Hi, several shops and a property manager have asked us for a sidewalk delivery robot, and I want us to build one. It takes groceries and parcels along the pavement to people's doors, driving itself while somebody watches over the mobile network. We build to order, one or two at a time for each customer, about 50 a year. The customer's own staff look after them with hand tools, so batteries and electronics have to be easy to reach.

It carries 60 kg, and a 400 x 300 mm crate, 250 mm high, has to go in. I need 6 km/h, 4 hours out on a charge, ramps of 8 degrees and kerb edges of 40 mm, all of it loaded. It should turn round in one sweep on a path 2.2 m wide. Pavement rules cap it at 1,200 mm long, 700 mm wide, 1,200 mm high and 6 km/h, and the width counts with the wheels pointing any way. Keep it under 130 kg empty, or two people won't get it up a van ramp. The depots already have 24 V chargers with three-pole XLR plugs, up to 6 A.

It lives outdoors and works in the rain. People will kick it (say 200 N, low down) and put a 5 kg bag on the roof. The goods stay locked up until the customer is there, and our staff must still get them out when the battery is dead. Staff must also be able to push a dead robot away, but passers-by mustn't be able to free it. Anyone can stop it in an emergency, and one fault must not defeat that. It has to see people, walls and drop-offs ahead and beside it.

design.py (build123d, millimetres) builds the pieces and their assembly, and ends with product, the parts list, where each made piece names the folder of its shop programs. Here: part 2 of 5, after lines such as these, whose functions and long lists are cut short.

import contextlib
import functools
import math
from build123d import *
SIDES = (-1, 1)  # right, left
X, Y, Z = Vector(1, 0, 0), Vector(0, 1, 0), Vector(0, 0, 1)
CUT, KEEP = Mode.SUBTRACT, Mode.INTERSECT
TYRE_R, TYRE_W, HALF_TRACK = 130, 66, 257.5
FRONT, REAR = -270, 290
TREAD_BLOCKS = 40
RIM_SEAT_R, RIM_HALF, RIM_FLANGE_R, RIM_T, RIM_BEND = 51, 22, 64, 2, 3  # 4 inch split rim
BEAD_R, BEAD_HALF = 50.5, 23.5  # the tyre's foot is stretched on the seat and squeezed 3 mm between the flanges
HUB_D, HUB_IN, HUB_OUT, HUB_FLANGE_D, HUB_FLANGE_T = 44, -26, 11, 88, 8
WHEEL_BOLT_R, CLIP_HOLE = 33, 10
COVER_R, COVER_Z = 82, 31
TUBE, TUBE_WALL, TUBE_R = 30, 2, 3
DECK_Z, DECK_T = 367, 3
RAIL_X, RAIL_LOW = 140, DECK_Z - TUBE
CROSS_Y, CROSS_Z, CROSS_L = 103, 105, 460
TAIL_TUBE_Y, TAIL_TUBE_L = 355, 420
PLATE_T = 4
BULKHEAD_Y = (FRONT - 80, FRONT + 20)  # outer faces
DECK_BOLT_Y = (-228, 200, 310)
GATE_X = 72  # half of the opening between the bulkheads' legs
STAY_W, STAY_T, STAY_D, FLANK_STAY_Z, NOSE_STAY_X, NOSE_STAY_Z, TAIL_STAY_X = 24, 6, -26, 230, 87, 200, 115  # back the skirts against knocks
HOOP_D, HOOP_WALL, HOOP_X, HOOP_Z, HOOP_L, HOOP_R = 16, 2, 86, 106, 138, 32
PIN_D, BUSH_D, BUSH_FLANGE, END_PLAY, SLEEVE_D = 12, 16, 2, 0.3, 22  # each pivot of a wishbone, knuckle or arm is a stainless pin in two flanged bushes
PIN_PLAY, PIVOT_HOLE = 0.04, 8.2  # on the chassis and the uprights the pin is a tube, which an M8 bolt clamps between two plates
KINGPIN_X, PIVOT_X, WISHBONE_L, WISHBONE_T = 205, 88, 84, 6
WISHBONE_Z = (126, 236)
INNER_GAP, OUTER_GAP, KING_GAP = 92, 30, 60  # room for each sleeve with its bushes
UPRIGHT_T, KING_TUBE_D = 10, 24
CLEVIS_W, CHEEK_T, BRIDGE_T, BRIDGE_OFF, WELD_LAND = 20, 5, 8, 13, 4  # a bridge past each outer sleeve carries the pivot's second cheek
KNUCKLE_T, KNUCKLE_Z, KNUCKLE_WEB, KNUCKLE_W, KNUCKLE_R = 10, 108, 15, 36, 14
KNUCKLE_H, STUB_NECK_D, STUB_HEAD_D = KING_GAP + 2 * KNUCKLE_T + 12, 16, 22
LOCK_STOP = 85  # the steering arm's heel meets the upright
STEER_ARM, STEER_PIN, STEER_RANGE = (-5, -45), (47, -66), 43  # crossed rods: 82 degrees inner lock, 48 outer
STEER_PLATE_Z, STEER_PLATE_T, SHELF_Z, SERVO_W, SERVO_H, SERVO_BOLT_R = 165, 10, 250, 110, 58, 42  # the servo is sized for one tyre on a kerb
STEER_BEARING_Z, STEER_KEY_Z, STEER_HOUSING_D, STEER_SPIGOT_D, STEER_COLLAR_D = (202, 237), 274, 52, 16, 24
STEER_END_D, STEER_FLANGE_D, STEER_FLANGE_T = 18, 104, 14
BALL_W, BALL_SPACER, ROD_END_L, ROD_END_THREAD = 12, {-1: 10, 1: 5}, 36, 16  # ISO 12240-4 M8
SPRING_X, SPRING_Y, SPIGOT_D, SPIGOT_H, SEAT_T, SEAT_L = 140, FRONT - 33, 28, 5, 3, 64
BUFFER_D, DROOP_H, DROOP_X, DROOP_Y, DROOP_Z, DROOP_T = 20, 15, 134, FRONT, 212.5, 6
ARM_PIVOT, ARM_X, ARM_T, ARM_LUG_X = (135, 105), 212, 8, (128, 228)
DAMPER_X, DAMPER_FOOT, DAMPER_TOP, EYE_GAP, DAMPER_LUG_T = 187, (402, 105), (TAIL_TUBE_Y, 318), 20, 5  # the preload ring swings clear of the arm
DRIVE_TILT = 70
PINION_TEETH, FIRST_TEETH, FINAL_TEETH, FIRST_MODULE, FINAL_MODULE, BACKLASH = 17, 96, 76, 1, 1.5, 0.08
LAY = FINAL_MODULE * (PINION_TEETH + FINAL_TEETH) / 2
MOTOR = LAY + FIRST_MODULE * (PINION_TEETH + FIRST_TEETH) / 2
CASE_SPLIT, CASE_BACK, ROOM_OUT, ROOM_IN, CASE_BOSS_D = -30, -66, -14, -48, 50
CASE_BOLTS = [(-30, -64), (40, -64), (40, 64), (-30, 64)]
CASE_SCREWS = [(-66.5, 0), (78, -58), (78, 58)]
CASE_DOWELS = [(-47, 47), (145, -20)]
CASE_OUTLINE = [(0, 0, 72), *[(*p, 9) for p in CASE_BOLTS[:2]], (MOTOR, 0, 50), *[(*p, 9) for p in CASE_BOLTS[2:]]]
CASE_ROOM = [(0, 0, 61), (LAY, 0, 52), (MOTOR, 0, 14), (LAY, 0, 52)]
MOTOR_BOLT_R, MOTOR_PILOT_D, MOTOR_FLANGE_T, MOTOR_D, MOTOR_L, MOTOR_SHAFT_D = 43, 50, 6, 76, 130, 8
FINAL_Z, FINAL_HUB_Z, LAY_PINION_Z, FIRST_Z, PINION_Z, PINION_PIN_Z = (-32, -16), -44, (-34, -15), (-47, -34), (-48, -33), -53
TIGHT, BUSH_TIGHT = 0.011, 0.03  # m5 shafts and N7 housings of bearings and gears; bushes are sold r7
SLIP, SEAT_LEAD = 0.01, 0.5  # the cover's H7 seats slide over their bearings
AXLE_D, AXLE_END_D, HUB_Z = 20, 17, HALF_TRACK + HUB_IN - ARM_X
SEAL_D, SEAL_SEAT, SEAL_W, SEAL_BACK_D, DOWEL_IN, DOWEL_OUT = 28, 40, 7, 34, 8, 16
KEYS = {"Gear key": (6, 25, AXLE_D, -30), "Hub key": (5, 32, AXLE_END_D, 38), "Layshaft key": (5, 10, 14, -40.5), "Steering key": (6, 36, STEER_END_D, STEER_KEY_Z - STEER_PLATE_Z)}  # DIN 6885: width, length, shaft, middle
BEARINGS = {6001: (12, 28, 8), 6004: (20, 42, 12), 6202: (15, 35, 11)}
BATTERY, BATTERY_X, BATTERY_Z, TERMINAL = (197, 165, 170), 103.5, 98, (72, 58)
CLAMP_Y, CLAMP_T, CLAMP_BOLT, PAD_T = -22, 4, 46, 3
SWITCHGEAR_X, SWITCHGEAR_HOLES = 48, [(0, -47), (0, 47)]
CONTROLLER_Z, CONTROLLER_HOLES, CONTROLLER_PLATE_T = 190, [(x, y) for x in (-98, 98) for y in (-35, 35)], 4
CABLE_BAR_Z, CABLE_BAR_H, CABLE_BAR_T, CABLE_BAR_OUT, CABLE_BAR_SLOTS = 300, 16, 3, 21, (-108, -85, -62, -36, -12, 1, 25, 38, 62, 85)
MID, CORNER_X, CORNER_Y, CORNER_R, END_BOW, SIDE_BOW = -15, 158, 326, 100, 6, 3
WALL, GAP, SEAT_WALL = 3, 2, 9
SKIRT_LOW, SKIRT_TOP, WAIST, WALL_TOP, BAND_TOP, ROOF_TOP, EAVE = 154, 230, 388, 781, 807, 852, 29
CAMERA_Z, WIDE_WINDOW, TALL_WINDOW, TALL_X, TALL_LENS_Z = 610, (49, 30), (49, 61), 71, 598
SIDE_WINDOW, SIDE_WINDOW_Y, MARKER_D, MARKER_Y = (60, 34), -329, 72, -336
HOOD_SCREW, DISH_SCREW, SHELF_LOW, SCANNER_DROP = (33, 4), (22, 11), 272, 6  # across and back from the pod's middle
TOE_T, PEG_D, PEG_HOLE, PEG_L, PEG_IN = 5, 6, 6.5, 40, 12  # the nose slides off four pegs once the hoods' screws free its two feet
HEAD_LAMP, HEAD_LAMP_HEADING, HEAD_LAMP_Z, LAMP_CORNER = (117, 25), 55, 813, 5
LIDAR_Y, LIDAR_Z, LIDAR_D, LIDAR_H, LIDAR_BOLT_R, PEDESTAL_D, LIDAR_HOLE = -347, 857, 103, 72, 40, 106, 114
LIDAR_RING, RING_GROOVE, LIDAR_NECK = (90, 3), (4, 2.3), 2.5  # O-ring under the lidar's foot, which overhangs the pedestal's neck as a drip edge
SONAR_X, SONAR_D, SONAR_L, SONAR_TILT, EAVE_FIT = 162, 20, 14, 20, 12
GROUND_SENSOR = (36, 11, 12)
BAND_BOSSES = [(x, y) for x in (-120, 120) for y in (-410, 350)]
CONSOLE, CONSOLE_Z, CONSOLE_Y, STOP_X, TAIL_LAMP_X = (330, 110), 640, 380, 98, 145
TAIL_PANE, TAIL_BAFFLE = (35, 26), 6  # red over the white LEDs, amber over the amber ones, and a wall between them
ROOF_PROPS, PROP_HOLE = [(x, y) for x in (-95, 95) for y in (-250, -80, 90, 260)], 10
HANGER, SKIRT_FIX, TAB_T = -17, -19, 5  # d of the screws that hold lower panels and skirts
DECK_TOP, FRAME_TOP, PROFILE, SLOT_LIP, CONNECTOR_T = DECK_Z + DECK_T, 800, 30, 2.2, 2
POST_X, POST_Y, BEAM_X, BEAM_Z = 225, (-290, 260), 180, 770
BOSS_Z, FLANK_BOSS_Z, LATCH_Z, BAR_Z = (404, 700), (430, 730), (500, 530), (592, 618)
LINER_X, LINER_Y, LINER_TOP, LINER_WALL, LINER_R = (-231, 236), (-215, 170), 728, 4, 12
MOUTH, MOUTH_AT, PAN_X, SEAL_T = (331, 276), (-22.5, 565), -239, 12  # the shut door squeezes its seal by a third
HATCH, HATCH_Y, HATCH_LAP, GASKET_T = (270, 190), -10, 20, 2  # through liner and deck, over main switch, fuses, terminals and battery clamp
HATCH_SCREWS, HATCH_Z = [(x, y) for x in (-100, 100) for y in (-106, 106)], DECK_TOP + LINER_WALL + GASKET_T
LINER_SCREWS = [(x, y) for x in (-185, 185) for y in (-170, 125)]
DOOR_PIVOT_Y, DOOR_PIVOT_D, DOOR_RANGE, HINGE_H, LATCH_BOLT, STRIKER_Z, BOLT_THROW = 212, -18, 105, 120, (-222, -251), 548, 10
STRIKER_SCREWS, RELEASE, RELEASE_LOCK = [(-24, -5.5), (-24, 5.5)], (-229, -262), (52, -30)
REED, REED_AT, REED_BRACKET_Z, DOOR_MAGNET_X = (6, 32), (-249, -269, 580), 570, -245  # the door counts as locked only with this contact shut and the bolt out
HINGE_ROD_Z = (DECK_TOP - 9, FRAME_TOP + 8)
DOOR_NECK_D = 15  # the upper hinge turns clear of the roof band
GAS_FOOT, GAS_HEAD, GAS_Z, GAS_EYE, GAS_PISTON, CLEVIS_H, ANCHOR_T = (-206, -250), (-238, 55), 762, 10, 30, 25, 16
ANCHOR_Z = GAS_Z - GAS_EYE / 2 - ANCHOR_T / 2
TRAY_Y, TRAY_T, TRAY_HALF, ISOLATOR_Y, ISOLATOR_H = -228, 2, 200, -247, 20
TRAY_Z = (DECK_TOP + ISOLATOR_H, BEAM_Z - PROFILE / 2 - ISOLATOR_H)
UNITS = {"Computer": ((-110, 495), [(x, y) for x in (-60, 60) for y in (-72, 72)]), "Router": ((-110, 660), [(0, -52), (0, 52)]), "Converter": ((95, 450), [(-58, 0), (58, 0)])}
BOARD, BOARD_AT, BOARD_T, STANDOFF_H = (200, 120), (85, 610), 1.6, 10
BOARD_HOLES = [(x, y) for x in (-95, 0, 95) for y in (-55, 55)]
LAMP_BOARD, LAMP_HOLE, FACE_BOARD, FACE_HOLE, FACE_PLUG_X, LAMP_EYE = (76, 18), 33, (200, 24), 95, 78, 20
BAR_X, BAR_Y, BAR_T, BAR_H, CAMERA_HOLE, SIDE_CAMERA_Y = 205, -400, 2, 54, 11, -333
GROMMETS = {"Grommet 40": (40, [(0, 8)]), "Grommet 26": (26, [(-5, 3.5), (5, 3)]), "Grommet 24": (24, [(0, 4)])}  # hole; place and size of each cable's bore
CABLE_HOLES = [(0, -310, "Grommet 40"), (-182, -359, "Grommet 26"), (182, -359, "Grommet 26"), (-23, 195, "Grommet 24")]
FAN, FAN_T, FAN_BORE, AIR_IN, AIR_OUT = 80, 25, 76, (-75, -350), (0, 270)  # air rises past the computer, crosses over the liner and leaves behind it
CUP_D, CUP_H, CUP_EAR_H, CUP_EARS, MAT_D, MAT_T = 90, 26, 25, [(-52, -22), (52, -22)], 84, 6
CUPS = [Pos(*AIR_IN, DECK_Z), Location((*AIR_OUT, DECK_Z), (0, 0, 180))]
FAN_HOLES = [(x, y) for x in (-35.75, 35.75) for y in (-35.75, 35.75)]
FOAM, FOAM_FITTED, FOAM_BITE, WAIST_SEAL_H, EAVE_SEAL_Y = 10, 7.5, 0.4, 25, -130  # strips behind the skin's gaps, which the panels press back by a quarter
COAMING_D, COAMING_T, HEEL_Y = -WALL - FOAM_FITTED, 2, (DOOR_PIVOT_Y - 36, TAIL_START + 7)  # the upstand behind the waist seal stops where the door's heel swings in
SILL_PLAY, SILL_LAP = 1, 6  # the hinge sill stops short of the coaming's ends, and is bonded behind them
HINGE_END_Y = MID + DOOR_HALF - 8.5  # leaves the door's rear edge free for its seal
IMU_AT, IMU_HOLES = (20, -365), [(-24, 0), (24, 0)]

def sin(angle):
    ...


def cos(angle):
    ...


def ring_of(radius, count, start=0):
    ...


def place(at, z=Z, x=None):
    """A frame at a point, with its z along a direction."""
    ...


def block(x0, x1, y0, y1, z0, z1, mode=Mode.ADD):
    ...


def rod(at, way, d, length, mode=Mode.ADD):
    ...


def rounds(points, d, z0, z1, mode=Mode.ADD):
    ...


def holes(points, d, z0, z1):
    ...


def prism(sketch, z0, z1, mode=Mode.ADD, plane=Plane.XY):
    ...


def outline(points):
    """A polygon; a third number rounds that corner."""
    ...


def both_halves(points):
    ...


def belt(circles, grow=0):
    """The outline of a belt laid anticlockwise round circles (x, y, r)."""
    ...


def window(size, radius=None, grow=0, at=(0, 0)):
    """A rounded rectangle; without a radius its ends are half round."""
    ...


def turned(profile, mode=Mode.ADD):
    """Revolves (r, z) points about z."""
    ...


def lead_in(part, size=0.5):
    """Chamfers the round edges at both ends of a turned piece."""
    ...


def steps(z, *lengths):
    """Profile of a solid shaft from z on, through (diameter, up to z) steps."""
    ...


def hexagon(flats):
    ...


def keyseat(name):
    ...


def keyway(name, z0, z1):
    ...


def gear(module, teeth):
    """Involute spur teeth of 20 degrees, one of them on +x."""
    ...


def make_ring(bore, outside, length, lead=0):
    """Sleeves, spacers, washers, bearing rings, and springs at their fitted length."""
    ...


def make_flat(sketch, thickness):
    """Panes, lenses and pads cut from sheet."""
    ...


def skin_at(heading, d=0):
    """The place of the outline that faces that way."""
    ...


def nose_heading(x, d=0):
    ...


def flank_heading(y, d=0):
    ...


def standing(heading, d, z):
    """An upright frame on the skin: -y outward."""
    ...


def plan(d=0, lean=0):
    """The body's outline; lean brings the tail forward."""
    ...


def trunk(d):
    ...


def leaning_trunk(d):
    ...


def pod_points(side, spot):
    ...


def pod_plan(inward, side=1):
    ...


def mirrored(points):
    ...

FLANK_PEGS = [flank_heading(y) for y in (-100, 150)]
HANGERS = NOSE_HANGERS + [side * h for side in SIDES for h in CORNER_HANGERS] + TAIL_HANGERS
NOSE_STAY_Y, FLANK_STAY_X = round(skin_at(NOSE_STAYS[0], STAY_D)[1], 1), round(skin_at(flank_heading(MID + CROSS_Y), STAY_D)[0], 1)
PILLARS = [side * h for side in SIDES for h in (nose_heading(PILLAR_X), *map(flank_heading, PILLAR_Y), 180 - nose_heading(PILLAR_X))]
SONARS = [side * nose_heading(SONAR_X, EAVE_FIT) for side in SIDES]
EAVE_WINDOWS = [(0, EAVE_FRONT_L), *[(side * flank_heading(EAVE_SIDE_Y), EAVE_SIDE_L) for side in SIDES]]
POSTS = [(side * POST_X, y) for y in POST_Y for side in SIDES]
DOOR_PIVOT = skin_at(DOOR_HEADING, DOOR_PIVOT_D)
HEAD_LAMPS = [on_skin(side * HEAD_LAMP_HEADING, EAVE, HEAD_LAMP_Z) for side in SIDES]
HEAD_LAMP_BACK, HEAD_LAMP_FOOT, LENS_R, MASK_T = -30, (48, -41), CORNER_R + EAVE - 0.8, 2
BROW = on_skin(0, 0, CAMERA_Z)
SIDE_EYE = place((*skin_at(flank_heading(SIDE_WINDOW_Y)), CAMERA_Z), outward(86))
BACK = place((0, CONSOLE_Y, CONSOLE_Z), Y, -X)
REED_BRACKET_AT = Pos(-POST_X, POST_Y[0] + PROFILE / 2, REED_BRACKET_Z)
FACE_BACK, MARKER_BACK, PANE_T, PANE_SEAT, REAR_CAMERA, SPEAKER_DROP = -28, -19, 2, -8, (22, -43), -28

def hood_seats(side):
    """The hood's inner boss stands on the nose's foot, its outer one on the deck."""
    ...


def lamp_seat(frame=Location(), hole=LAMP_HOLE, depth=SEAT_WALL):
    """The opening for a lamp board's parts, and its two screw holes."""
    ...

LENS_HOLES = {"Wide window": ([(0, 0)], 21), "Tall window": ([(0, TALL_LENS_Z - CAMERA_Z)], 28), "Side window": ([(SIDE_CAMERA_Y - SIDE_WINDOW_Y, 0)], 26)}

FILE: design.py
def make_front_bezel():
    with BuildPart() as p:
        prism(window((132, 73), 18, at=(TALL_X / 2, 0)), PANE_SEAT - 2, 0)
        add(BROW.inverse() * trunk(-WALL), mode=KEEP)
        prism(window(WIDE_WINDOW, grow=0.3), PANE_SEAT, 0, CUT)
        prism(window(TALL_WINDOW, 14, 0.3, (TALL_X, 0)), PANE_SEAT, 0, CUT)
        holes(*LENS_HOLES["Wide window"], -12, 0)
        holes([(TALL_X, TALL_LENS_Z - CAMERA_Z)], LENS_HOLES["Tall window"][1], -12, 0)
    return p.part


def make_side_bezel():
    with BuildPart() as p:
        prism(window(SIDE_WINDOW, grow=6), PANE_SEAT - 2, 0)
        add(SIDE_EYE.inverse() * trunk(-WALL), mode=KEEP)
        prism(window(SIDE_WINDOW, grow=0.3), PANE_SEAT, 0, CUT)
        holes(*LENS_HOLES["Side window"], -12, 0)
    return p.part


def make_console():
    up, back = REAR_CAMERA
    with BuildPart() as p:
        prism(window(CONSOLE, 20, 5), -WALL, 50)
        add(BACK.inverse() * leaning_trunk(-WALL), mode=KEEP)
        prism(window(CONSOLE, 20), 0, 50, CUT)
        holes([(-STOP_X, 0), (STOP_X, 0)], 22.4, -WALL, 0)  # IEC 60947-5-1, 22 mm
        holes([RELEASE_LOCK], 19.4, -WALL, 0)
        for x in (-TAIL_LAMP_X, TAIL_LAMP_X):
            block(x - 11, x + 11, -39, 39, -SEAT_WALL, 0)
            lamp_seat(Location((x, 0, -SEAT_WALL), (0, 0, 90)))
            block(x - 11, x + 11, -TAIL_BAFFLE / 2, TAIL_BAFFLE / 2, -SEAT_WALL, 0)
        block(-19, 19, up - 15, up + 15, back - BAR_T, -WALL)  # bridge for the camera
        block(-16, 16, up - 15, up + 15, back, -WALL, CUT)
        holes([(0, up)], 22, -WALL, 0)
        camera_holes(Pos(0, up, back))
        holes([(x, y + SPEAKER_DROP) for x, y in [(0, 0), *ring_of(6, 6), *ring_of(12, 12)]], 3, -WALL, 0)
    return p.part


# ---------------------------------------------------------------- wheels

def make_tyre():
    half = [(BEAD_R, BEAD_HALF, RIM_BEND + 1), (RIM_FLANGE_R + 0.5, BEAD_HALF), (70, 28, 8), (COVER_R, COVER_Z), (101, TYRE_W / 2 + 1, 40), (122, 27, 14), (TYRE_R, 7, 30)]
    with BuildPart() as p:
        turned([*half, *[(q[0], -q[1], *q[2:]) for q in reversed(half)]])
        for z, floor in ((-13, 124), (-4.5, 126.5), (4.5, 126.5), (13, 124)):
            turned([(floor, z - 1.1), (135, z - 1.1), (135, z + 1.1), (floor, z + 1.1)], CUT)
        with BuildPart(mode=Mode.PRIVATE) as notch:
            prism(outline([(124.5, 13), (135, 13), (135, 36), (108, 36), (111, 28), (118, 23)]), -2.5, 2.5, plane=Plane.XZ)
        add([Rot(0, 0, 360 * (k + flip / 360) / TREAD_BLOCKS) * Rot(flip + 12, 0, 0) * notch.part for k in range(TREAD_BLOCKS) for flip in (0, 180)], mode=CUT)
    return p.part


def make_rim_half():
    inner = RIM_SEAT_R - RIM_T
    with BuildPart() as p:
        turned([(HUB_D / 2 + 0.2, 0), (RIM_SEAT_R, 0, RIM_BEND + RIM_T), (RIM_SEAT_R, RIM_HALF, RIM_BEND), (RIM_FLANGE_R, RIM_HALF),
                (RIM_FLANGE_R, RIM_HALF + RIM_T), (inner, RIM_HALF + RIM_T, RIM_BEND + RIM_T), (inner, RIM_T, RIM_BEND), (HUB_D / 2 + 0.2, RIM_T)])
        holes(ring_of(WHEEL_BOLT_R, 4, 45), 9, 0, RIM_T)
        holes(ring_of(WHEEL_BOLT_R, 2), CLIP_HOLE, 0, RIM_T)
        holes(ring_of(WHEEL_BOLT_R, 2, 90), CLIP_HOLE + 3, 0, RIM_T)
    return p.part


def make_hub(driven):
    d, seat, width = BEARINGS[6202]
    with BuildPart() as p:
        turned(steps(HUB_IN, (HUB_D, -RIM_T - HUB_FLANGE_T), (HUB_FLANGE_D, -RIM_T), (HUB_D, HUB_OUT)))
        turned(steps(HUB_IN, (AXLE_END_D, HUB_OUT)) if driven else steps(HUB_IN, (seat - TIGHT, HUB_IN + width), (seat - 5, HUB_OUT - width), (seat - TIGHT, HUB_OUT)), CUT)
        lead_in(p)
        holes(ring_of(WHEEL_BOLT_R, 4, 45), 8, HUB_IN, 0)
        holes(ring_of(WHEEL_BOLT_R, 4), 14, HUB_IN, 0)
        if driven:
            keyway("Hub key", HUB_IN, HUB_OUT)
    return p.part


def make_wheel_cover():
    catch = WHEEL_BOLT_R + CLIP_HOLE / 2
    with BuildPart() as p:
        turned([(0, COVER_Z), (COVER_R, COVER_Z), (COVER_R, 36, 3), (77.5, 36, 2), (74, 34.5), (40, 37), (0, 37)])
        with BuildPart(mode=Mode.PRIVATE) as hollow:
            extrude(Plane.XY.offset(33.5) * outline([(47, -7, 2), (66, -19, 3), (71, 0, 30), (66, 19, 3), (47, 7, 2)]), 4, dir=Z, taper=-62)
        with PolarLocations(0, 4):
            add(hollow.part, mode=CUT)
        turned([(0, 35), (42, 35), (32, 40, 6), (10, 41, 60), (0, 41)])
        with PolarLocations(38, 4, 45):
            with Locations((0, 0, 37.5)):
                Cone(14, 6.5, 4)
            with Locations((2, 0, 39.8)):
                Cone(3.5, 1.5, 1)
        seat = RIM_SEAT_R - RIM_T - 0.5
        turned([(seat - 2.5, 12), (seat - 1, 12), (seat, 14), (seat, COVER_Z), (seat - 2.5, COVER_Z)])  # centres in the rim
        for start, barb in ((0, -0.1), (90, -RIM_T - 0.1)):  # two legs snap behind each half of the rim
            with BuildPart(mode=Mode.PRIVATE) as leg:
                prism(outline([(catch - 4.7, COVER_Z), (catch - 3.8, barb - 4), (catch - 1.4, barb - 4), (catch + 0.6, barb - 0.8), (catch + 0.6, barb), (catch - 0.9, barb), (catch - 0.9, COVER_Z)]), -2.5, 2.5, plane=Plane.XZ)
            with PolarLocations(0, 2, start):
                add(leg.part)
    return p.part



def make_tube(length, bolts=(), vent=None):
    with BuildPart() as p:
        prism(window((TUBE, TUBE), TUBE_R), 0, length)
        prism(window((TUBE, TUBE), TUBE_R, -TUBE_WALL), 0, length, CUT)
        for z in bolts:
            rod((0, -TUBE / 2, z), Y, 9, TUBE, CUT)
            rod((0, -TUBE / 2, z), Y, 12.2, TUBE_WALL, CUT)  # for the crush sleeve
        if vent:
            rod((-TUBE / 2, 0, vent), X, 5, TUBE, CUT)
    return p.part


def make_crush_sleeve():
    return make_ring(9, 12, TUBE - TUBE_WALL)


def make_bulkhead(front):
    foot = [(GATE_X, 93, 8), (102, 93, 12)]
    rail = RAIL_X + TUBE / 2
    with BuildPart() as p:
        if front:
            prism(outline(both_halves([(GATE_X, SHELF_Z - 6, 8), *foot, (102, 285, 10), (rail, 322, 6), (rail, RAIL_LOW), (90, RAIL_LOW, 4), (55, 285, 15)])), 0, PLATE_T)
        else:
            prism(outline(both_halves([(GATE_X, 117, 5), foot[0], (99, 93, 12), (99, 168, 10), (rail, 203, 6), (rail, RAIL_LOW), (GATE_X, RAIL_LOW, 4), (GATE_X, 153, 8)])), 0, PLATE_T)
        holes(mirrored([(PIVOT_X, z) for z in WISHBONE_Z]), PIVOT_HOLE, 0, PLATE_T)
        holes(mirrored([(HOOP_X, HOOP_Z)]), HOOP_D + 0.2, 0, PLATE_T)
    return p.part


def make_guard_hoop():
    with BuildPart() as p:
        with BuildLine():
            FilletPolyline((-HOOP_X, 0), (-HOOP_X, -HOOP_L), (HOOP_X, -HOOP_L), (HOOP_X, 0), radius=HOOP_R)
        with BuildSketch(Plane.XZ):
            with Locations((-HOOP_X, 0)):
                Circle(HOOP_D / 2)
                Circle(HOOP_D / 2 - HOOP_WALL, mode=CUT)
        sweep()
    return p.part


def make_servo_shelf():
    with BuildPart() as p:
        prism(outline(both_halves([(GATE_X, BULKHEAD_Y[0] + PLATE_T - FRONT), (GATE_X, 30, 4), (45, SERVO_W / 2, 8)])), 0, PLATE_T)
        holes([(0, 0)], STEER_HOUSING_D + 0.3, 0, PLATE_T)
        holes(mirrored([STEER_PIN]), 26, 0, PLATE_T)  # ways to the tie rods' screws
        holes(ring_of(SERVO_BOLT_R, 4, 45), 9, 0, PLATE_T)
    return p.part


def make_droop_lug():
    with BuildPart() as p:
        prism(outline(both_halves([(14, -12, 10), (16, BULKHEAD_Y[1] - PLATE_T - DROOP_Y)])), 0, DROOP_T)
        holes([(0, 0)], 6, 0, DROOP_T)
    return p.part


def make_stay(reach):
    with BuildPart() as p:
        prism(outline(both_halves([(STAY_W / 2, -9, 8), (STAY_W / 2, reach)])), 0, STAY_T)
        holes([(0, 0)], 5, 0, STAY_T)
    return p.part


def make_nose_stay():
    return make_stay(BULKHEAD_Y[0] - NOSE_STAY_Y)


def make_flank_stay():
    return make_stay(FLANK_STAY_X - RAIL_X - TUBE / 2)


def make_tail_stay():
    """Hangs under the tail tube, 1 mm clear of the rear skirt; x runs back, y up."""
    skirt = round(skin_at(180 - nose_heading(TAIL_STAY_X), -WALL - 1)[1], 1)
    with BuildPart() as p:
        prism(outline([(TAIL_TUBE_Y - 12, RAIL_LOW), (TAIL_TUBE_Y + 20, RAIL_LOW), (skirt, 250, 20), (skirt, 190, 5), (skirt - 15, 190, 5)]), 0, STAY_T)
    return p.part


def make_lug(reach, thickness):
    """An eye that is welded on a tube's face."""
    with BuildPart() as p:
        prism(outline(both_halves([(13, -14, 12), (13, reach)])), 0, thickness)
        holes([(0, 0)], PIVOT_HOLE, 0, thickness)
    return p.part


def make_arm_lug():
    return make_lug(ARM_PIVOT[0] - CROSS_Y - TUBE / 2, PLATE_T)


def make_damper_lug():
    return make_lug(RAIL_LOW - DAMPER_TOP[1], DAMPER_LUG_T)


def make_spring_seat():
    with BuildPart() as p:
        turned(steps(0, (44, SEAT_T), (SPIGOT_D, 15), (BUFFER_D + 2, SEAT_L)))
        chamfer(p.edges().sort_by(Axis.Z)[-1], 1)
        holes([(0, 0)], 6, SEAT_L - 12, SEAT_L)
        holes([(0, 0)], 5, SEAT_L - 15, SEAT_L)
        holes([(0, 0)], 8, 0, 18)
        holes([(0, 0)], 6.8, 0, 22)
    return p.part


def channel(half, height, t, r=2):
    """Section of sheet bent up at both sides; r is the inner radius."""
    return outline([(-half, height), (-half, 0, r + t), (half, 0, r + t), (half, height), (half - t, height), (half - t, t, r), (t - half, t, r), (t - half, height)])


def make_battery_tray():
    t, long, wide = 2, BATTERY_X + BATTERY[0] / 2 + 5, CROSS_Y - TUBE / 2
    with BuildPart() as p:
        prism(channel(long, 18, t), 7 - wide, wide - 7, plane=Plane.XZ)
        prism(channel(wide, 18, t), 7 - long, long - 7, plane=Plane.YZ)
        holes([(0, CLAMP_Y - CLAMP_BOLT), (0, CLAMP_Y + CLAMP_BOLT)], 8.7, 0, t)
        holes(mirrored([(BATTERY_X, 0)]), 60, 0, t)
    return p.part


def make_controller_plate():
    with BuildPart() as p:
        prism(window((2 * RAIL_X, 110), 5), 0, CONTROLLER_PLATE_T)
        holes(CONTROLLER_HOLES, 4, 0, CONTROLLER_PLATE_T)
    return p.part


def make_cable_bar():
    """Bridges the rear struts over the controller, whose leads are tied through its slots."""
    with BuildPart() as p:
        prism(channel(RAIL_X - 4, CABLE_BAR_OUT, CABLE_BAR_T, CABLE_BAR_T), -CABLE_BAR_H / 2, CABLE_BAR_H / 2, plane=Plane.XZ)
        for x in CABLE_BAR_SLOTS:
            prism(window((4, 6), 1, at=(x, 0)), 0, CABLE_BAR_T, CUT)
    return p.part


def make_battery_clamp(pad=False):
    with BuildPart() as p:
        prism(window((180, 116), 8), 0, PAD_T if pad else CLAMP_T)
        holes([(0, -CLAMP_BOLT), (0, CLAMP_BOLT)], 7, 0, CLAMP_T)
        holes(mirrored([(SWITCHGEAR_X, y) for _, y in SWITCHGEAR_HOLES]), 7 if pad else 4, 0, CLAMP_T)
    return p.part


# ---------------------------------------------------------------- suspension and steering

def sleeve_length(gap):
    return gap - 2 * (BUSH_FLANGE + END_PLAY)


def make_sleeve(gap, outside=SLEEVE_D):
    return make_ring(BUSH_D, outside, sleeve_length(gap), 0.5)


def make_pivot_tube(gap):
    return make_ring(PIVOT_HOLE, PIN_D - PIN_PLAY, gap)


def make_wishbone_web():
    """x runs outward from the inner pivot, y back from the axle."""
    near, far = SLEEVE_D / 2, WISHBONE_L - SLEEVE_D / 2
    with BuildPart() as p:
        prism(outline([(near, 10), (near, -70), (62, -54, 8), (far - 3, -46, 4), (far - 3, -35.5, 2), (far, -32.5), (far, -9), (far - 6, -9, 4), (58, 10, 8)]), 0, WISHBONE_T)
        holes([(SPRING_X - PIVOT_X, SPRING_Y - FRONT)], 10.2, 0, WISHBONE_T)
    return p.part


def make_spring_spigot():
    with BuildPart() as p:
        turned(steps(-4, (10, 0), (SPIGOT_D, SPIGOT_H)))
        lead_in(p, 1)
    return p.part


def make_upright():
    """x runs outward from the outer pivots, y is the height."""
    low, high = WISHBONE_Z
    tube = KINGPIN_X - KING_TUBE_D / 2 - PIVOT_X - WISHBONE_L
    with BuildPart() as p:
        prism(outline([(-14, low - 16, 12), (14, low - 16), (tube, low - CLEVIS_W / 2 - WELD_LAND), (tube, KNUCKLE_Z + KING_GAP - 7), (14, KNUCKLE_Z + KING_GAP - 2), (14, high + 16, 12), (-14, high + 16, 12)]), 0, UPRIGHT_T)
        holes([(0, low), (0, high)], PIVOT_HOLE, 0, UPRIGHT_T)
    return p.part


def make_clevis_bridge():
    return make_flat(outline(both_halves([(CLEVIS_W / 2, 0), (CLEVIS_W / 2, OUTER_GAP)])), BRIDGE_T)


def make_clevis_cheek():
    """The bridge lies toward -y."""
    with BuildPart() as p:
        prism(outline(both_halves([(CLEVIS_W / 2, WELD_LAND - BRIDGE_OFF - BRIDGE_T), (CLEVIS_W / 2, 11, 9)])), 0, CHEEK_T)
        holes([(0, 0)], PIVOT_HOLE, 0, CHEEK_T)
    return p.part


def make_steering_arm():
    """The knuckle's upper leg; x runs outward from the kingpin, y back."""
    r, (ax, ay) = KNUCKLE_R, STEER_ARM
    heel = [tuple(Vector(-reach, UPRIGHT_T / 2).rotate(Axis.Z, -LOCK_STOP))[:2] for reach in (30, r)]
    with BuildPart() as p:
        prism(outline([(KNUCKLE_WEB, heel[0][1], 4), (*heel[0], 2), (*heel[1], 3), (-r, heel[1][1], 13), (-r, -8, 8), (-6, -15, 4), (-6, -23, 8),
                       (ax - 11, ay + 4, 10), (ax - 11, ay - 12, 10), (KNUCKLE_WEB, ay - 12, 18)]), 0, KNUCKLE_T)
        holes([(0, 0)], PIN_D, 0, KNUCKLE_T)
        holes([STEER_ARM], 8.2, 0, KNUCKLE_T)
    return p.part


def make_knuckle_foot():
    with BuildPart() as p:
        prism(outline([(KNUCKLE_WEB, KNUCKLE_W / 2), (-KNUCKLE_R, KNUCKLE_R - 1, 13), (-KNUCKLE_R, 1 - KNUCKLE_R, 13), (KNUCKLE_WEB, -KNUCKLE_W / 2)]), 0, KNUCKLE_T)
        holes([(0, 0)], PIN_D, 0, KNUCKLE_T)
    return p.part


def knuckle_web_outline():
    """y runs up from the stub axle."""
    return window((KNUCKLE_W, KNUCKLE_H), 3, at=(0, KNUCKLE_Z + KING_GAP / 2 - TYRE_R))


def make_knuckle_web():
    neck, head = STUB_NECK_D / 2, STUB_HEAD_D / 2
    with BuildPart() as p:
        prism(knuckle_web_outline(), 0, KNUCKLE_T)
        turned([(0, 0), (head, 0), (neck, head - neck), (neck, KNUCKLE_T), (0, KNUCKLE_T)], CUT)
    return p.part


def axle_end(z):
    """Relief and M12 thread beyond the hub."""
    return (9.4, z + 3), (12, z + 19)


def make_stub_axle():
    """Pressed through the web from behind; the axle nut clamps bearings and web against its countersunk head."""
    neck, head, hub_end = (STUB_NECK_D + BUSH_TIGHT) / 2, STUB_HEAD_D / 2, HALF_TRACK + HUB_OUT - 0.5 - KINGPIN_X - KNUCKLE_WEB
    with BuildPart() as p:
        turned([(0, -1.5), (head, -1.5), (head, 0), *steps(head - neck, (2 * neck, KNUCKLE_T - 0.5), (BEARINGS[6202][0] - SLIP, hub_end), *axle_end(hub_end))[1:]])
        lead_in(p, 1)
    return p.part


def make_steering_plate():
    with BuildPart() as p:
        prism(belt([(0, 0, 15), *[(*q, 12) for q in mirrored([STEER_PIN])]]), 0, STEER_PLATE_T)
        holes([(0, 0)], STEER_SPIGOT_D + 0.2, 0, STEER_PLATE_T)
        holes(mirrored([STEER_PIN]), 8, 0, STEER_PLATE_T)
    return p.part


def make_steering_shaft():
    d, _, width = BEARINGS[6004]
    low, clip = STEER_BEARING_Z[0] - STEER_PLATE_Z, STEER_BEARING_Z[1] + width - STEER_PLATE_Z
    with BuildPart() as p:
        turned(steps(1, (STEER_SPIGOT_D, STEER_PLATE_T), (STEER_COLLAR_D, low), (d + TIGHT, clip), (19, clip + 1.3), (d + TIGHT, clip + 4), (STEER_END_D, clip + 45)))  # DIN 471 groove
        lead_in(p, 1)
        keyseat("Steering key")
    return p.part


def make_steering_housing():
    _, seat, width = BEARINGS[6004]
    low, high = (z - SHELF_Z for z in STEER_BEARING_Z)
    with BuildPart() as p:
        turned(steps(low, (STEER_HOUSING_D, -STEER_FLANGE_T), (STEER_FLANGE_D, 0), (STEER_HOUSING_D, PLATE_T - 0.5)))
        turned(steps(low, (seat - TIGHT, low + width), (seat - 4, high), (seat - TIGHT, PLATE_T)), CUT)
        lead_in(p)
        holes(ring_of(SERVO_BOLT_R, 4, 45), 8, -STEER_FLANGE_T, 0)
    return p.part


def rod_balls(side):
    """The middles of a tie rod's balls, at the plate and at the knuckle. The left rod lies above both, the right below."""
    off = BALL_SPACER[side] + BALL_W / 2
    return (Vector(-side * STEER_PIN[0], FRONT + STEER_PIN[1], STEER_PLATE_Z + STEER_PLATE_T / 2 + side * (STEER_PLATE_T / 2 + off)),
            Vector(side * (KINGPIN_X + STEER_ARM[0]), FRONT + STEER_ARM[1], KNUCKLE_Z + KING_GAP + KNUCKLE_T / 2 + side * (KNUCKLE_T / 2 + off)))


TIE_ROD_SPAN = (rod_balls(1)[1] - rod_balls(1)[0]).length
TIE_ROD_L, TIE_ROD_THREAD = 200, 22


def make_ball_spacer(side):
    with BuildPart() as p:
        turned([(4.1, 0), (9, 0), (9, 3), (6, BALL_SPACER[side]), (4.1, BALL_SPACER[side])])
    return p.part


def make_hub_spacer():
    return make_ring(15.2, 21, HUB_OUT - HUB_IN - 2 * BEARINGS[6202][2])


def make_tie_rod():
    with BuildPart() as p:
        turned(steps(0, (8, TIE_ROD_THREAD), (6.2, TIE_ROD_THREAD + 3), (10, TIE_ROD_L - TIE_ROD_THREAD - 3), (6.2, TIE_ROD_L - TIE_ROD_THREAD), (8, TIE_ROD_L)))
        lead_in(p, 0.8)
    return p.part


def from_axle(point):
    return point[0] - REAR, point[1] - TYRE_R


def make_trailing_arm():
    """x runs back from the axle, y up."""
    bolts = [(b * sin(DRIVE_TILT) - a * cos(DRIVE_TILT), a * sin(DRIVE_TILT) + b * cos(DRIVE_TILT)) for a, b in CASE_BOLTS]
    pivot, foot = from_axle(ARM_PIVOT), from_axle(DAMPER_FOOT)
    with BuildPart() as p:
        prism(belt([(*pivot, 16), (*bolts[0], 13), (*foot, 16), (*bolts[2], 13), (*bolts[1], 13)]), 0, ARM_T)
        holes([pivot], SLEEVE_D + 0.2, 0, ARM_T)
        holes([foot], 16.2, 0, ARM_T)
        holes([(0, 0)], CASE_BOSS_D + 0.3, 0, ARM_T)
        holes([(-98, -20)], 36, 0, ARM_T)
        holes(bolts, 8, 0, ARM_T)
    return p.part


def make_damper_boss():
    reach = ARM_X - DAMPER_X - EYE_GAP / 2
    with BuildPart() as p:
        turned(steps(0, (SLEEVE_D, reach), (16, reach + ARM_T - 1)))
        lead_in(p)
        holes([(0, 0)], 10, 0, reach + ARM_T)
    return p.part


def make_spring(spring):  # the room that the coils fill
    return make_ring(spring["outer"] - 2 * spring["wire"], spring["outer"], spring["fitted_length"])


# ---------------------------------------------------------------- rear drives

def bore(points, d, mouth, depth):
    """Holes with a lead-in; the depth is signed along z."""
    r, lead = d / 2, math.copysign(SEAT_LEAD, depth)
    with BuildPart(mode=Mode.PRIVATE) as tool:
        turned([(0, mouth), (r + SEAT_LEAD, mouth), (r, mouth + lead), (r, mouth + depth), (0, mouth + depth)])
    with Locations(*points):
        add(tool.part, mode=CUT)

def make_gear_case():
    """The outer half: it pilots in the trailing arm and carries the lip seal."""
    with BuildPart() as p:
        prism(belt(CASE_OUTLINE), CASE_SPLIT, 0)
        rounds([(0, 0)], CASE_BOSS_D, 0, ARM_T)
        prism(belt(CASE_ROOM), CASE_SPLIT, ROOM_OUT, CUT)
        for x, size in ((0, 6004), (LAY, 6001)):
            bore([(x, 0)], BEARINGS[size][1] - TIGHT, ROOM_OUT, BEARINGS[size][2])
        holes([(LAY, 0)], 22, ROOM_OUT, ROOM_OUT + 10)
        holes([(0, 0)], SEAL_BACK_D, ROOM_OUT, ARM_T)
        bore([(0, 0)], SEAL_SEAT, ARM_T, -SEAL_W)  # DIN 3760
        holes(CASE_BOLTS, 9, CASE_SPLIT, 0)
        holes(CASE_SCREWS, 5, CASE_SPLIT, CASE_SPLIT + 11)
        holes(CASE_SCREWS, 4.2, CASE_SPLIT, CASE_SPLIT + 14)
        bore(CASE_DOWELS, 5, CASE_SPLIT, DOWEL_IN + 1)
        holes(CASE_DOWELS, 4.8, CASE_SPLIT, CASE_SPLIT + DOWEL_IN + 2)
    return p.part


def make_gear_cover():
    """The inner half: it carries the motor. The dowels find it before the bearings do."""
    with BuildPart() as p:
        prism(belt(CASE_OUTLINE), CASE_BACK, CASE_SPLIT)
        prism(belt(CASE_ROOM), ROOM_IN, CASE_SPLIT, CUT)
        for x, size in ((0, 6004), (LAY, 6001)):
            _, seat, width = BEARINGS[size]
            bore([(x, 0)], seat + SLIP, ROOM_IN, -width - END_PLAY)
            holes([(x, 0)], seat - 6, ROOM_IN - width - 2, ROOM_IN)
        holes([(MOTOR, 0)], 24, CASE_BACK, ROOM_IN)
        bore([(MOTOR, 0)], MOTOR_PILOT_D, CASE_BACK, 3)
        holes(motor_bolts(), 5, CASE_BACK, CASE_BACK + 11.5)
        holes(motor_bolts(), 4.2, CASE_BACK, CASE_BACK + 14)
        holes(CASE_BOLTS, 9, CASE_BACK, CASE_SPLIT)
        holes(CASE_SCREWS, 5.5, CASE_BACK, CASE_SPLIT)
        bore(CASE_DOWELS, 5.05, CASE_SPLIT, -DOWEL_OUT - 1)
        holes(CASE_DOWELS, 4.8, CASE_SPLIT - DOWEL_OUT - 2, CASE_SPLIT)
    return p.part


def motor_bolts():
    return [(MOTOR + x, y) for x, y in ring_of(MOTOR_BOLT_R, 4, 45)]


def make_gear_wheel(module, teeth, span, key, hub_end=None):
    with BuildPart() as p:
        prism(gear(module, teeth), *span)
        bore, z0, z1 = KEYS[key][2] / 2, hub_end or span[0], span[1]
        if hub_end:
            turned([(0, z0), (17.5, z0), (18, z0 + 0.5), (18, span[0] - 1), (19, span[0]), (0, span[0])])
        turned([(0, z0), (bore + 0.5, z0), (bore, z0 + 0.5), (bore, z1 - 0.5), (bore + 0.5, z1), (0, z1)], CUT)
        keyway(key, z0, z1)
    return p.part


def make_first_wheel():
    return make_gear_wheel(FIRST_MODULE, FIRST_TEETH, FIRST_Z, "Layshaft key")


def make_final_wheel():
    return make_gear_wheel(FINAL_MODULE, FINAL_TEETH, FINAL_Z, "Gear key", FINAL_HUB_Z)


def make_axle_spacer():
    return make_ring(AXLE_D + 0.2, 26, FINAL_HUB_Z - ROOM_IN)


def make_layshaft():
    d, _, width = BEARINGS[6001]
    with BuildPart() as p:
        turned(steps(ROOM_IN - width, (d + TIGHT, FIRST_Z[0]), (KEYS["Layshaft key"][2] + TIGHT, FIRST_Z[1]), (16, ROOM_OUT), (d + TIGHT, ROOM_OUT + width)))
        lead_in(p)
        prism(gear(FINAL_MODULE, PINION_TEETH), *LAY_PINION_Z)
        keyseat("Layshaft key")
    return p.part


def make_motor_pinion():
    with BuildPart() as p:
        rounds([(0, 0)], 14, PINION_PIN_Z - 5, PINION_Z[0])
        prism(gear(FIRST_MODULE, PINION_TEETH), *PINION_Z)
        holes([(0, 0)], MOTOR_SHAFT_D, PINION_PIN_Z - 5, PINION_Z[1])
        chamfer(p.edges().group_by(Axis.Z)[0], 0.5)
        rod((-7, 0, PINION_PIN_Z), X, 3, 14, CUT)
    return p.part


SLEEVE_Z = ROOM_OUT + BEARINGS[6004][2]


def make_rear_axle():
    """A cone and an eased length lead the outer bearing to its seat."""
    hub_end, eased = HUB_Z + HUB_OUT - HUB_IN - 0.5, AXLE_D - 0.06
    with BuildPart() as p:
        turned(steps(ROOM_IN - BEARINGS[6004][2], (AXLE_D + TIGHT, FINAL_Z[1]), (26, ROOM_OUT), (AXLE_D + TIGHT, SLEEVE_Z))[:-1]
               + [(eased / 2, SLEEVE_Z + 1), (eased / 2, HUB_Z - 5)] + steps(HUB_Z - 1, (AXLE_END_D - 0.04, hub_end), *axle_end(hub_end))[1:])
        lead_in(p, 1)
        keyseat("Gear key")
        keyseat("Hub key")
    return p.part


def make_seal_sleeve():
    """The seal's track. The axle nut clamps hub, sleeve and bearing against the axle's collar."""
    return make_ring(AXLE_D, SEAL_D, HUB_Z - SLEEVE_Z, 0.6)


# ---------------------------------------------------------------- upper frame, hold and door

def hatch_opening():
    return window(HATCH, 12, at=(0, HATCH_Y))


def floor_screws():
    return LINER_SCREWS + [(x, HATCH_Y + y) for x, y in HATCH_SCREWS]


def make_deck():
    with BuildPart() as p:
        prism(plan(-7), 0, DECK_T)
        for side in SIDES:
            prism(pod_plan(14, side), 0, DECK_T)
            holes(hood_seats(side), 5.5, 0, DECK_T)
            holes(pod_points(side, (20, 0)), 3.4, 0, DECK_T)
        holes(mirrored([(RAIL_X, y) for y in DECK_BOLT_Y]) + POSTS, 9, 0, DECK_T)
        holes([skin_at(h, HANGER) for h in HANGERS], 5, 0, DECK_T)
        holes(mirrored([(BEAM_X, ISOLATOR_Y)]), 5.5, 0, DECK_T)
        holes(floor_screws(), 6.4, 0, DECK_T)
        holes([(IMU_AT[0] + x, IMU_AT[1] + y) for x, y in IMU_HOLES], 5.4, 0, DECK_T)
        holes(mirrored([skin_at(h, HANGER) for h in FLANK_PEGS]), 7, 0, DECK_T)
        prism(hatch_opening(), 0, DECK_T, CUT)
        holes(mirrored([(SPRING_X, SPRING_Y)]), 18, 0, DECK_T)
        holes([DOOR_PIVOT], 10, 0, DECK_T)
        for x, y, grommet in CABLE_HOLES:
            holes([(x, y)], GROMMETS[grommet][0], 0, DECK_T)
        holes([AIR_IN, AIR_OUT], FAN_BORE, 0, DECK_T)
        holes([(AIR_IN[0] + x, AIR_IN[1] + y) for x, y in FAN_HOLES] + [tuple(at.position) for cup in CUPS for at in up(CUP_EARS, 0, cup)], 5.4, 0, DECK_T)
    return p.part


def heel_sector(grow=0):
    """Its ends stand square to the flank."""
    front, rear = HEEL_Y[0] - grow, HEEL_Y[1] + grow
    return outline([skin_at(-flank_heading(y, COAMING_D), d) for y, d in ((front, 0), (front, -40), (rear, -40), (rear, 0))])


def make_coaming():
    with BuildPart() as p:
        prism(plan(COAMING_D), 0, WAIST_SEAL_H)
        prism(plan(COAMING_D - COAMING_T), 0, WAIST_SEAL_H, CUT)
        prism(heel_sector(), 0, WAIST_SEAL_H, CUT)
    return p.part


def make_hinge_sill():
    """Carries the coaming on under the door's heel, in a bay round the hinge."""
    high = WAIST - DECK_TOP
    with BuildPart() as p:
        prism(heel_sector(SILL_LAP), 0, high)
        add(trunk(COAMING_D - COAMING_T), mode=KEEP)
        prism(heel_sector(-SILL_PLAY), 0, high)
        add(trunk(COAMING_D - 6), mode=CUT)
        rounds([DOOR_PIVOT], 33, 0, high)
        add(trunk(COAMING_D), mode=KEEP)
        holes([DOOR_PIVOT], 21, 0, high)
    return p.part


def make_filter_cup():
    """Hangs under the deck from z = 0, and comes off from below with its mat. Floor and back keep off the tyres' spray; the mouth looks along -y, at the skin."""
    with BuildPart() as p:
        rounds([(0, 0)], CUP_D, -CUP_H, 0)
        prism(window((2 * CUP_EARS[1][0] + 14, 14), at=(0, CUP_EARS[1][1])), -CUP_EAR_H, 0)
        turned(steps(2 - CUP_H, (MAT_D - 6, -MAT_T), (MAT_D, 0)), CUT)
        block(-35, 35, -CUP_D / 2, 0, 2 - CUP_H, -MAT_T - 2, CUT)
        with BuildPart(mode=Mode.PRIVATE) as grille:
            with GridLocations(10, 0, 7, 1):
                block(-0.8, 0.8, -CUP_D / 2, CUP_D / 2, -MAT_T - 2, -MAT_T)
            rounds([(0, 0)], MAT_D, -CUP_H, 0, KEEP)
        add(grille.part)
        holes(CUP_EARS, 4.5, -CUP_H, 0)
    return p.part


def make_hatch():
    with BuildPart() as p:
        prism(window(HATCH, 12, HATCH_LAP), 0, DECK_T)
        holes(HATCH_SCREWS, 5.5, 0, DECK_T)
    return p.part


def make_hatch_gasket():
    with BuildPart() as p:
        prism(window(HATCH, 12, HATCH_LAP), 0, GASKET_T)
        prism(window(HATCH, 12), 0, GASKET_T, CUT)
        holes(HATCH_SCREWS, 6, 0, GASKET_T)
    return p.part


def lamp_feet():
    return [tuple((frame * Pos(x, 0, HEAD_LAMP_FOOT[1])).position)[:2] for frame in HEAD_LAMPS for x in (-HEAD_LAMP_FOOT[0], HEAD_LAMP_FOOT[0])]


def lidar_bolts():
    return [(x, LIDAR_Y + y) for x, y in ring_of(LIDAR_BOLT_R, 3, 90)]


def make_roof_plate():
    with BuildPart() as p:
        prism(plan(EAVE - 7), 0, DECK_T)
        prism(window((320, 140), 30, at=(0, -165)), 0, DECK_T, CUT)
        for side in SIDES:
            prism(standing(side * HEAD_LAMP_HEADING, EAVE, 0) * window((HEAD_LAMP[0] + 4, 2 - 2 * HEAD_LAMP_BACK), 2), 0, DECK_T, CUT)
        holes(POSTS, 9, 0, DECK_T)
        holes([skin_at(h, EAVE_FIT) for h in PILLARS] + BAND_BOSSES, 5.5, 0, DECK_T)
        holes(lamp_feet() + lidar_bolts(), 4.5, 0, DECK_T)
        holes([(0, LIDAR_Y)], 56, 0, DECK_T)
        holes([skin_at(h, EAVE_FIT - 4) for h in SONARS], 18, 0, DECK_T)
        holes(ROOF_PROPS, PROP_HOLE, 0, DECK_T)
        for heading, _ in EAVE_WINDOWS:
            prism(standing(heading, EAVE_FIT - 4, 0) * window((GROUND_SENSOR[0] + 4, 21), 2), 0, DECK_T, CUT)
        holes([DOOR_PIVOT], 10, 0, DECK_T)
    return p.part


def slot_profile():
    """30 x 30 with four 8 mm slots."""
    h = PROFILE / 2
    quarter = [(h, 1 - h), (h, -4.1), (h - SLOT_LIP, -4.1), (h - SLOT_LIP, -8.2), (10, -8.2), (6, -4.2), (6, 4.2), (10, 8.2), (h - SLOT_LIP, 8.2), (h - SLOT_LIP, 4.1), (h, 4.1), (h, h - 1)]
    return [(round(x * cos(a) - y * sin(a), 2), round(x * sin(a) + y * cos(a), 2)) for a in (0, 90, 180, 270) for x, y in quarter]


POST_L, CROSS_BEAM_L, LONG_BEAM_L, END_TAP = FRAME_TOP - DECK_TOP, 2 * POST_X - PROFILE, POST_Y[1] - POST_Y[0] - PROFILE, 22
POST_HOLES = [*[(Y, z - DECK_TOP, 5.5) for z in sorted([*FLANK_BOSS_Z, *LATCH_Z, *BAR_Z, REED_BRACKET_Z, ANCHOR_Z])], *[(Y, z - DECK_TOP, PEG_HOLE) for z in BOSS_Z], (X, BEAM_Z - DECK_TOP, 8.2)]
CROSS_BEAM_HOLES = [(X, CROSS_BEAM_L / 2 + side * BEAM_X, 8.2) for side in SIDES]
LONG_BEAM_HOLES = [(Y, LONG_BEAM_L / 2 + way * (MID - ISOLATOR_Y), 5.5) for way in (-1, 1)]


def make_profile(length, cross_holes):
    with BuildPart() as p:
        prism(outline(slot_profile()), 0, length)
        turned(steps(0, (8, END_TAP), (6.8, length - END_TAP), (8, length)), CUT)
        for way, z, d in cross_holes:
            rod(Z * z - way * PROFILE / 2, way, d, PROFILE, CUT)
    return p.part


def liner_form(inward):
    with BuildPart() as p:
        block(LINER_X[0] + inward, LINER_X[1] - inward, LINER_Y[0] + inward, LINER_Y[1] - inward, DECK_TOP + inward, LINER_TOP - inward)
        fillet(p.edges(), LINER_R - inward)
        for x in (-80, 80):  # flutes stiffen the flats
            for y in (LINER_Y[0] - 26, LINER_Y[1] + 26):
                holes([(x, y)], 60 + 2 * inward, DECK_TOP, LINER_TOP)
            rod((x, LINER_Y[0], LINER_TOP + 26), Y, 60 + 2 * inward, 400, CUT)
        holes([(LINER_X[1] + 26, MOUTH_AT[0])], 60 + 2 * inward, DECK_TOP, LINER_TOP)
    return p.part


def make_liner():
    with BuildPart() as p:
        add(liner_form(0))
        add(liner_form(LINER_WALL), mode=CUT)
        prism(window(MOUTH, 16, at=MOUTH_AT), LINER_X[0], LINER_X[0] + 10, CUT, Plane.YZ)
        holes(floor_screws(), 7, DECK_TOP, DECK_TOP + LINER_WALL)
        prism(hatch_opening(), DECK_TOP, DECK_TOP + LINER_WALL, CUT)
    return p.part


def make_door_seal():
    with BuildPart() as p:
        prism(window(MOUTH, 16, 13), 0, SEAL_T)
        prism(window(MOUTH, 16, 3), 0, SEAL_T, CUT)
    return p.part


def make_hinge_block():
    """Its wing ends flush with the door's lower edge."""
    with BuildPart() as p:
        rounds([(0, 0)], 19, 0, HINGE_H)
        skin, rear = DOOR_PIVOT_D + WALL + 0.05, DOOR_PIVOT_Y + 0.5 - HINGE_END_Y
        prism(outline([(20, skin), (20, skin + 4), (8, -3), (-8, -3), (rear, skin + 3), (rear, skin)]), WAIST + GAP / 2 - DECK_TOP - 1, HINGE_H)
        holes([(0, 0)], 8.2, 0, HINGE_H)
    return p.part


def make_hinge_rod():
    """Runs through hinge block and door rail, and so keeps both pivots in line."""
    return make_pin(8, HINGE_ROD_Z[1] - HINGE_ROD_Z[0])


def make_door_rail():
    """The upper hinge, and the beam from it to the gas spring's clevis; it ends flush with the door's upper edge."""
    (x, y), top = GAS_HEAD, FRAME_TOP - 1.5
    with BuildPart() as p:
        prism(outline([(-270, -120), (-258, -120), (-246.5, 20, 60), (-246.5, DOOR_PIVOT_Y + 8), (-255, HINGE_END_Y), (-270, HINGE_END_Y)]), GAS_Z - 16, WALL_TOP - 1)
        add(trunk(-WALL), mode=KEEP)
        rounds([DOOR_PIVOT], 19, GAS_Z - 16, WALL_TOP - 1)
        rounds([DOOR_PIVOT], DOOR_NECK_D, WALL_TOP - 1, top)
        prism(outline([(-250, y - 26), (x + 10, y - 9, 8), (x + 10, y + 9, 8), (-250, y + 26)]), GAS_Z - CLEVIS_H / 2, GAS_Z + CLEVIS_H / 2)
        block(x - 8.5, x + 12, y - 30, y + 11, GAS_Z - GAS_EYE / 2 - 0.5, GAS_Z + GAS_EYE / 2 + 0.5, CUT)
        holes([GAS_HEAD], 8.2, GAS_Z - 16, GAS_Z + 16)
        holes([DOOR_PIVOT], 8.2, GAS_Z - 16, top)
    return p.part


def make_gas_spring_anchor():
    """Its tongue keys in the post's slot."""
    x, y = -POST_X - GAS_FOOT[0], POST_Y[0] + PROFILE / 2 - GAS_FOOT[1]
    with BuildPart() as p:
        prism(outline([(x - 15, y), (x - 3.8, y), (x - 3.8, y - 2), (x + 3.8, y - 2), (x + 3.8, y), (x + 15, y), (9, -6, 8), (9, 9, 8), (-6, 9, 8), (x - 15, y + 14, 8)]), 0, ANCHOR_T)
        holes([(0, 0)], 6, 0, ANCHOR_T)
        rod((x, y - 2, ANCHOR_T / 2), Y, 5, 14, CUT)
        rod((x, y - 2, ANCHOR_T / 2), Y, 4.2, 17, CUT)
    return p.part


def make_striker():
    """Its ramp presses the bolt down as the door shuts; its slots set the squeeze of the seal."""
    with BuildPart() as p:
        ramp = [(-33, 0), (9, 0, 4), (9 + 20 * cos(30), 20 * sin(30))]
        prism(outline(ramp + [(ramp[2][0] - 2 * sin(30), ramp[2][1] + 2 * cos(30)), (9 - 2 * sin(15) / cos(15), 2, 2), (-33, 2)]), -11, 11, plane=Plane.XZ)
        prism(window((13, 12), 2, at=(-2.4, 0)), 0, 2, CUT)
        for spot in STRIKER_SCREWS:
            prism(window((8, 4.2), at=spot), 0, 2, CUT)
    return p.part


def make_striker_block():
    with BuildPart() as p:
        prism(outline([(-45, -30), (-35.2, -30), (-35.2, 2), (-15, 2), (-15, 38), (-33, 45), (-45, 45)]), -11, 11, plane=Plane.XZ)
        add(Pos(*LATCH_BOLT, STRIKER_Z).inverse() * trunk(-WALL), mode=KEEP)
        holes(STRIKER_SCREWS, 3.1, 2, 15)
        rod((DOOR_MAGNET_X - LATCH_BOLT[0], -11, REED_AT[2] - STRIKER_Z), Y, 6.2, 3, CUT)
    return p.part


def make_reed_bracket():
    """Its tongue keys in the post's slot."""
    at = Vector(REED_AT) - REED_BRACKET_AT.position
    with BuildPart() as p:
        block(at.X, at.X + REED[1], 0, 11, -7, at.Z - 4)
        block(at.X, at.X + REED[1] - 4, 0, 11, -7, at.Z + 5)
        block(-3.8, 3.8, -2, 0, 5, at.Z + 5)
        rod((0, 0, 0), Y, 6, 11, CUT)
        rod(at, X, REED[0] + 0.2, REED[1], CUT)
    return p.part


def make_panel_boss(hole=6):
    """Hooks behind a post, and is screwed from the hold; the tail is bonded to it there, so that the frame is the jig."""
    with BuildPart() as p:
        prism(outline([(-10, 0), (16, 0, 0.5), (16, 27), (45, 27), (45, -2), (24, -16), (-10, -16)]), -7, 7)
        add(Pos(-POST_X, PROFILE / 2 - POST_Y[0], -BOSS_Z[0]) * trunk(-WALL), mode=KEEP)
        rod((0, 0, 0), -Y, hole, PEG_IN, CUT)
    return p.part


def make_nose_boss():
    """Its peg slides in the post; the nose is bonded to it there."""
    return make_panel_boss(PEG_D + 0.1)


def make_flank_boss():
    """Screwed to the face of a post that looks toward the hold; the left panel is bonded to it there."""
    with BuildPart() as p:
        prism(outline([(-10, 0), (24, 0), (24, 13), (45, 13), (45, 45), (28, 45), (-10, 16)]), -12, 12)
        add(Pos(-POST_X, -POST_Y[0] - PROFILE / 2, -BOSS_Z[0]) * trunk(-WALL), mode=KEEP)
        rod((0, 0, 0), Y, 6, 12, CUT)
    return p.part


def unit_screws():
    return [(at[0] + x, at[1] + y) for at, spots in UNITS.values() for x, y in spots]


def board_screws():
    return [(BOARD_AT[0] + x, BOARD_AT[1] + y) for x, y in BOARD_HOLES]


def make_electronics_tray():
    """Drawn lying: y is the height, and the units stand on z = 0."""
    with BuildPart() as p:
        prism(channel((TRAY_Z[1] - TRAY_Z[0]) / 2, 34, TRAY_T), -TRAY_HALF, TRAY_HALF, plane=Plane((0, sum(TRAY_Z) / 2, -TRAY_T), Y, X))
        holes(unit_screws(), 5.4, -TRAY_T, 0)
        holes(board_screws(), 4.2, -TRAY_T, 0)
        for side in SIDES:
            rod((side * BEAM_X, TRAY_Z[0], TRAY_Y - ISOLATOR_Y), Y, 5.5, TRAY_Z[1] - TRAY_Z[0], CUT)
    return p.part


def camera_holes(frame):
    prism(window((14.5, 14.5)), -BAR_T, 0, CUT, Plane(frame))
    for way in (-1, 1):
        prism(window((3.4, 3.4), at=(way * CAMERA_HOLE, way * CAMERA_HOLE)), -BAR_T, 0, CUT, Plane(frame))


BAR_CAMERAS = [place((0, BAR_Y, CAMERA_Z), -Y), place((TALL_X, BAR_Y, TALL_LENS_Z), -Y), *[place((side * BAR_X, SIDE_CAMERA_Y, CAMERA_Z), X * side) for side in SIDES]]


def make_camera_bar():
    t, foot, tip = BAR_T, POST_Y[0] - PROFILE / 2, POST_X + 12
    outer, inner = [(BAR_X, BAR_Y, 2 * t), (BAR_X, foot - t, t), (tip, foot - t)], [(tip, foot), (BAR_X - t, foot, 2 * t), (BAR_X - t, BAR_Y + t, t)]
    with BuildPart() as p:
        prism(outline(both_halves(outer + inner)), (sum(BAR_Z) - BAR_H) / 2, (sum(BAR_Z) + BAR_H) / 2)
        for frame in BAR_CAMERAS:
            camera_holes(frame)
        for x, z in mirrored([(POST_X, z) for z in BAR_Z]):
            rod((x, foot, z), -Y, 6.4, t, CUT)
    return p.part


def make_scanner_mount():
    with BuildPart() as p:
        prism(window((54, 50), 5), 0, SCANNER_DROP)
        holes([(-20, 0), (20, 0)], 3.4, 0, SCANNER_DROP)
    return p.part


PEDESTAL_H, PEDESTAL_LEDGE = LIDAR_Z - FRAME_TOP - DECK_T, ROOF_TOP - WALL - 4 - FRAME_TOP - DECK_T


def make_lidar_pedestal():
    r, ring, (wide, deep) = PEDESTAL_D / 2, sum(LIDAR_RING) / 2, RING_GROOVE
    with BuildPart() as p:
        turned([(r - 4, 0), (r, 0), (r, PEDESTAL_LEDGE - 8), (r + 9, PEDESTAL_LEDGE - 2), (r + 9, PEDESTAL_LEDGE), (r, PEDESTAL_LEDGE),
                (r, PEDESTAL_H - LIDAR_NECK), (r - 2, PEDESTAL_H), (28, PEDESTAL_H), (28, PEDESTAL_H - 7), (r - 4, PEDESTAL_H - 7)])
        rounds(ring_of(LIDAR_BOLT_R + 3, 3, 90), 16, 0, PEDESTAL_H - LIDAR_NECK)
        turned([(ring - wide / 2, PEDESTAL_H - deep), (ring + wide / 2, PEDESTAL_H - deep), (ring + wide / 2, PEDESTAL_H), (ring - wide / 2, PEDESTAL_H)], CUT)  # ISO 3601-2, axial
        holes(ring_of(LIDAR_BOLT_R, 3, 90), 4.6, 0, PEDESTAL_H)
    return p.part


def make_board(size, spots):
    with BuildPart() as p:
        block(-size[0] / 2, size[0] / 2, -size[1] / 2, size[1] / 2, 0, BOARD_T)
        holes(spots, 3.2, 0, BOARD_T)
    return p.part


def make_interface_board():
    return make_board(BOARD, BOARD_HOLES)


def make_lamp_board():
    return make_board(LAMP_BOARD, mirrored([(LAMP_HOLE, 0)]))


def make_face_board():
    return make_board(FACE_BOARD, mirrored([(FACE_HOLE, 0)]))


# ---------------------------------------------------------------- standard parts

CAP_HEADS = {3: 5.5, 4: 7, 5: 8.5, 6: 10, 8: 13}
BUTTON_HEADS = {5: 9.5, 8: 14}
NUTS = {6: (10, 5.2, 7), 8: (13, 6.8, 9.2), 10: (16, 8.4, 11.4), 12: (18, 10.8, 14.4)}  # flats, height, height with the nylon ring
SHOULDER_SCREWS = {8: (6, 1, 11, 13, 5.5), 12: (10, 1.5, 16, 18, 9)}  # thread, its pitch and length, head and its height
CLINCH_NUTS = {4: (5.4, 7.9, 2), 5: (6.4, 8.7, 2), 6: (8.7, 11, 4)}
CONICAL_WASHER = (14, 1.5)  # DIN 6796, M6


def make_cap_screw(d, length):
    with BuildPart() as p:
        turned(steps(-length, (d, 0), (CAP_HEADS[d], d)))
        prism(hexagon(0.8 * d), d / 2, d, CUT)
    return p.part
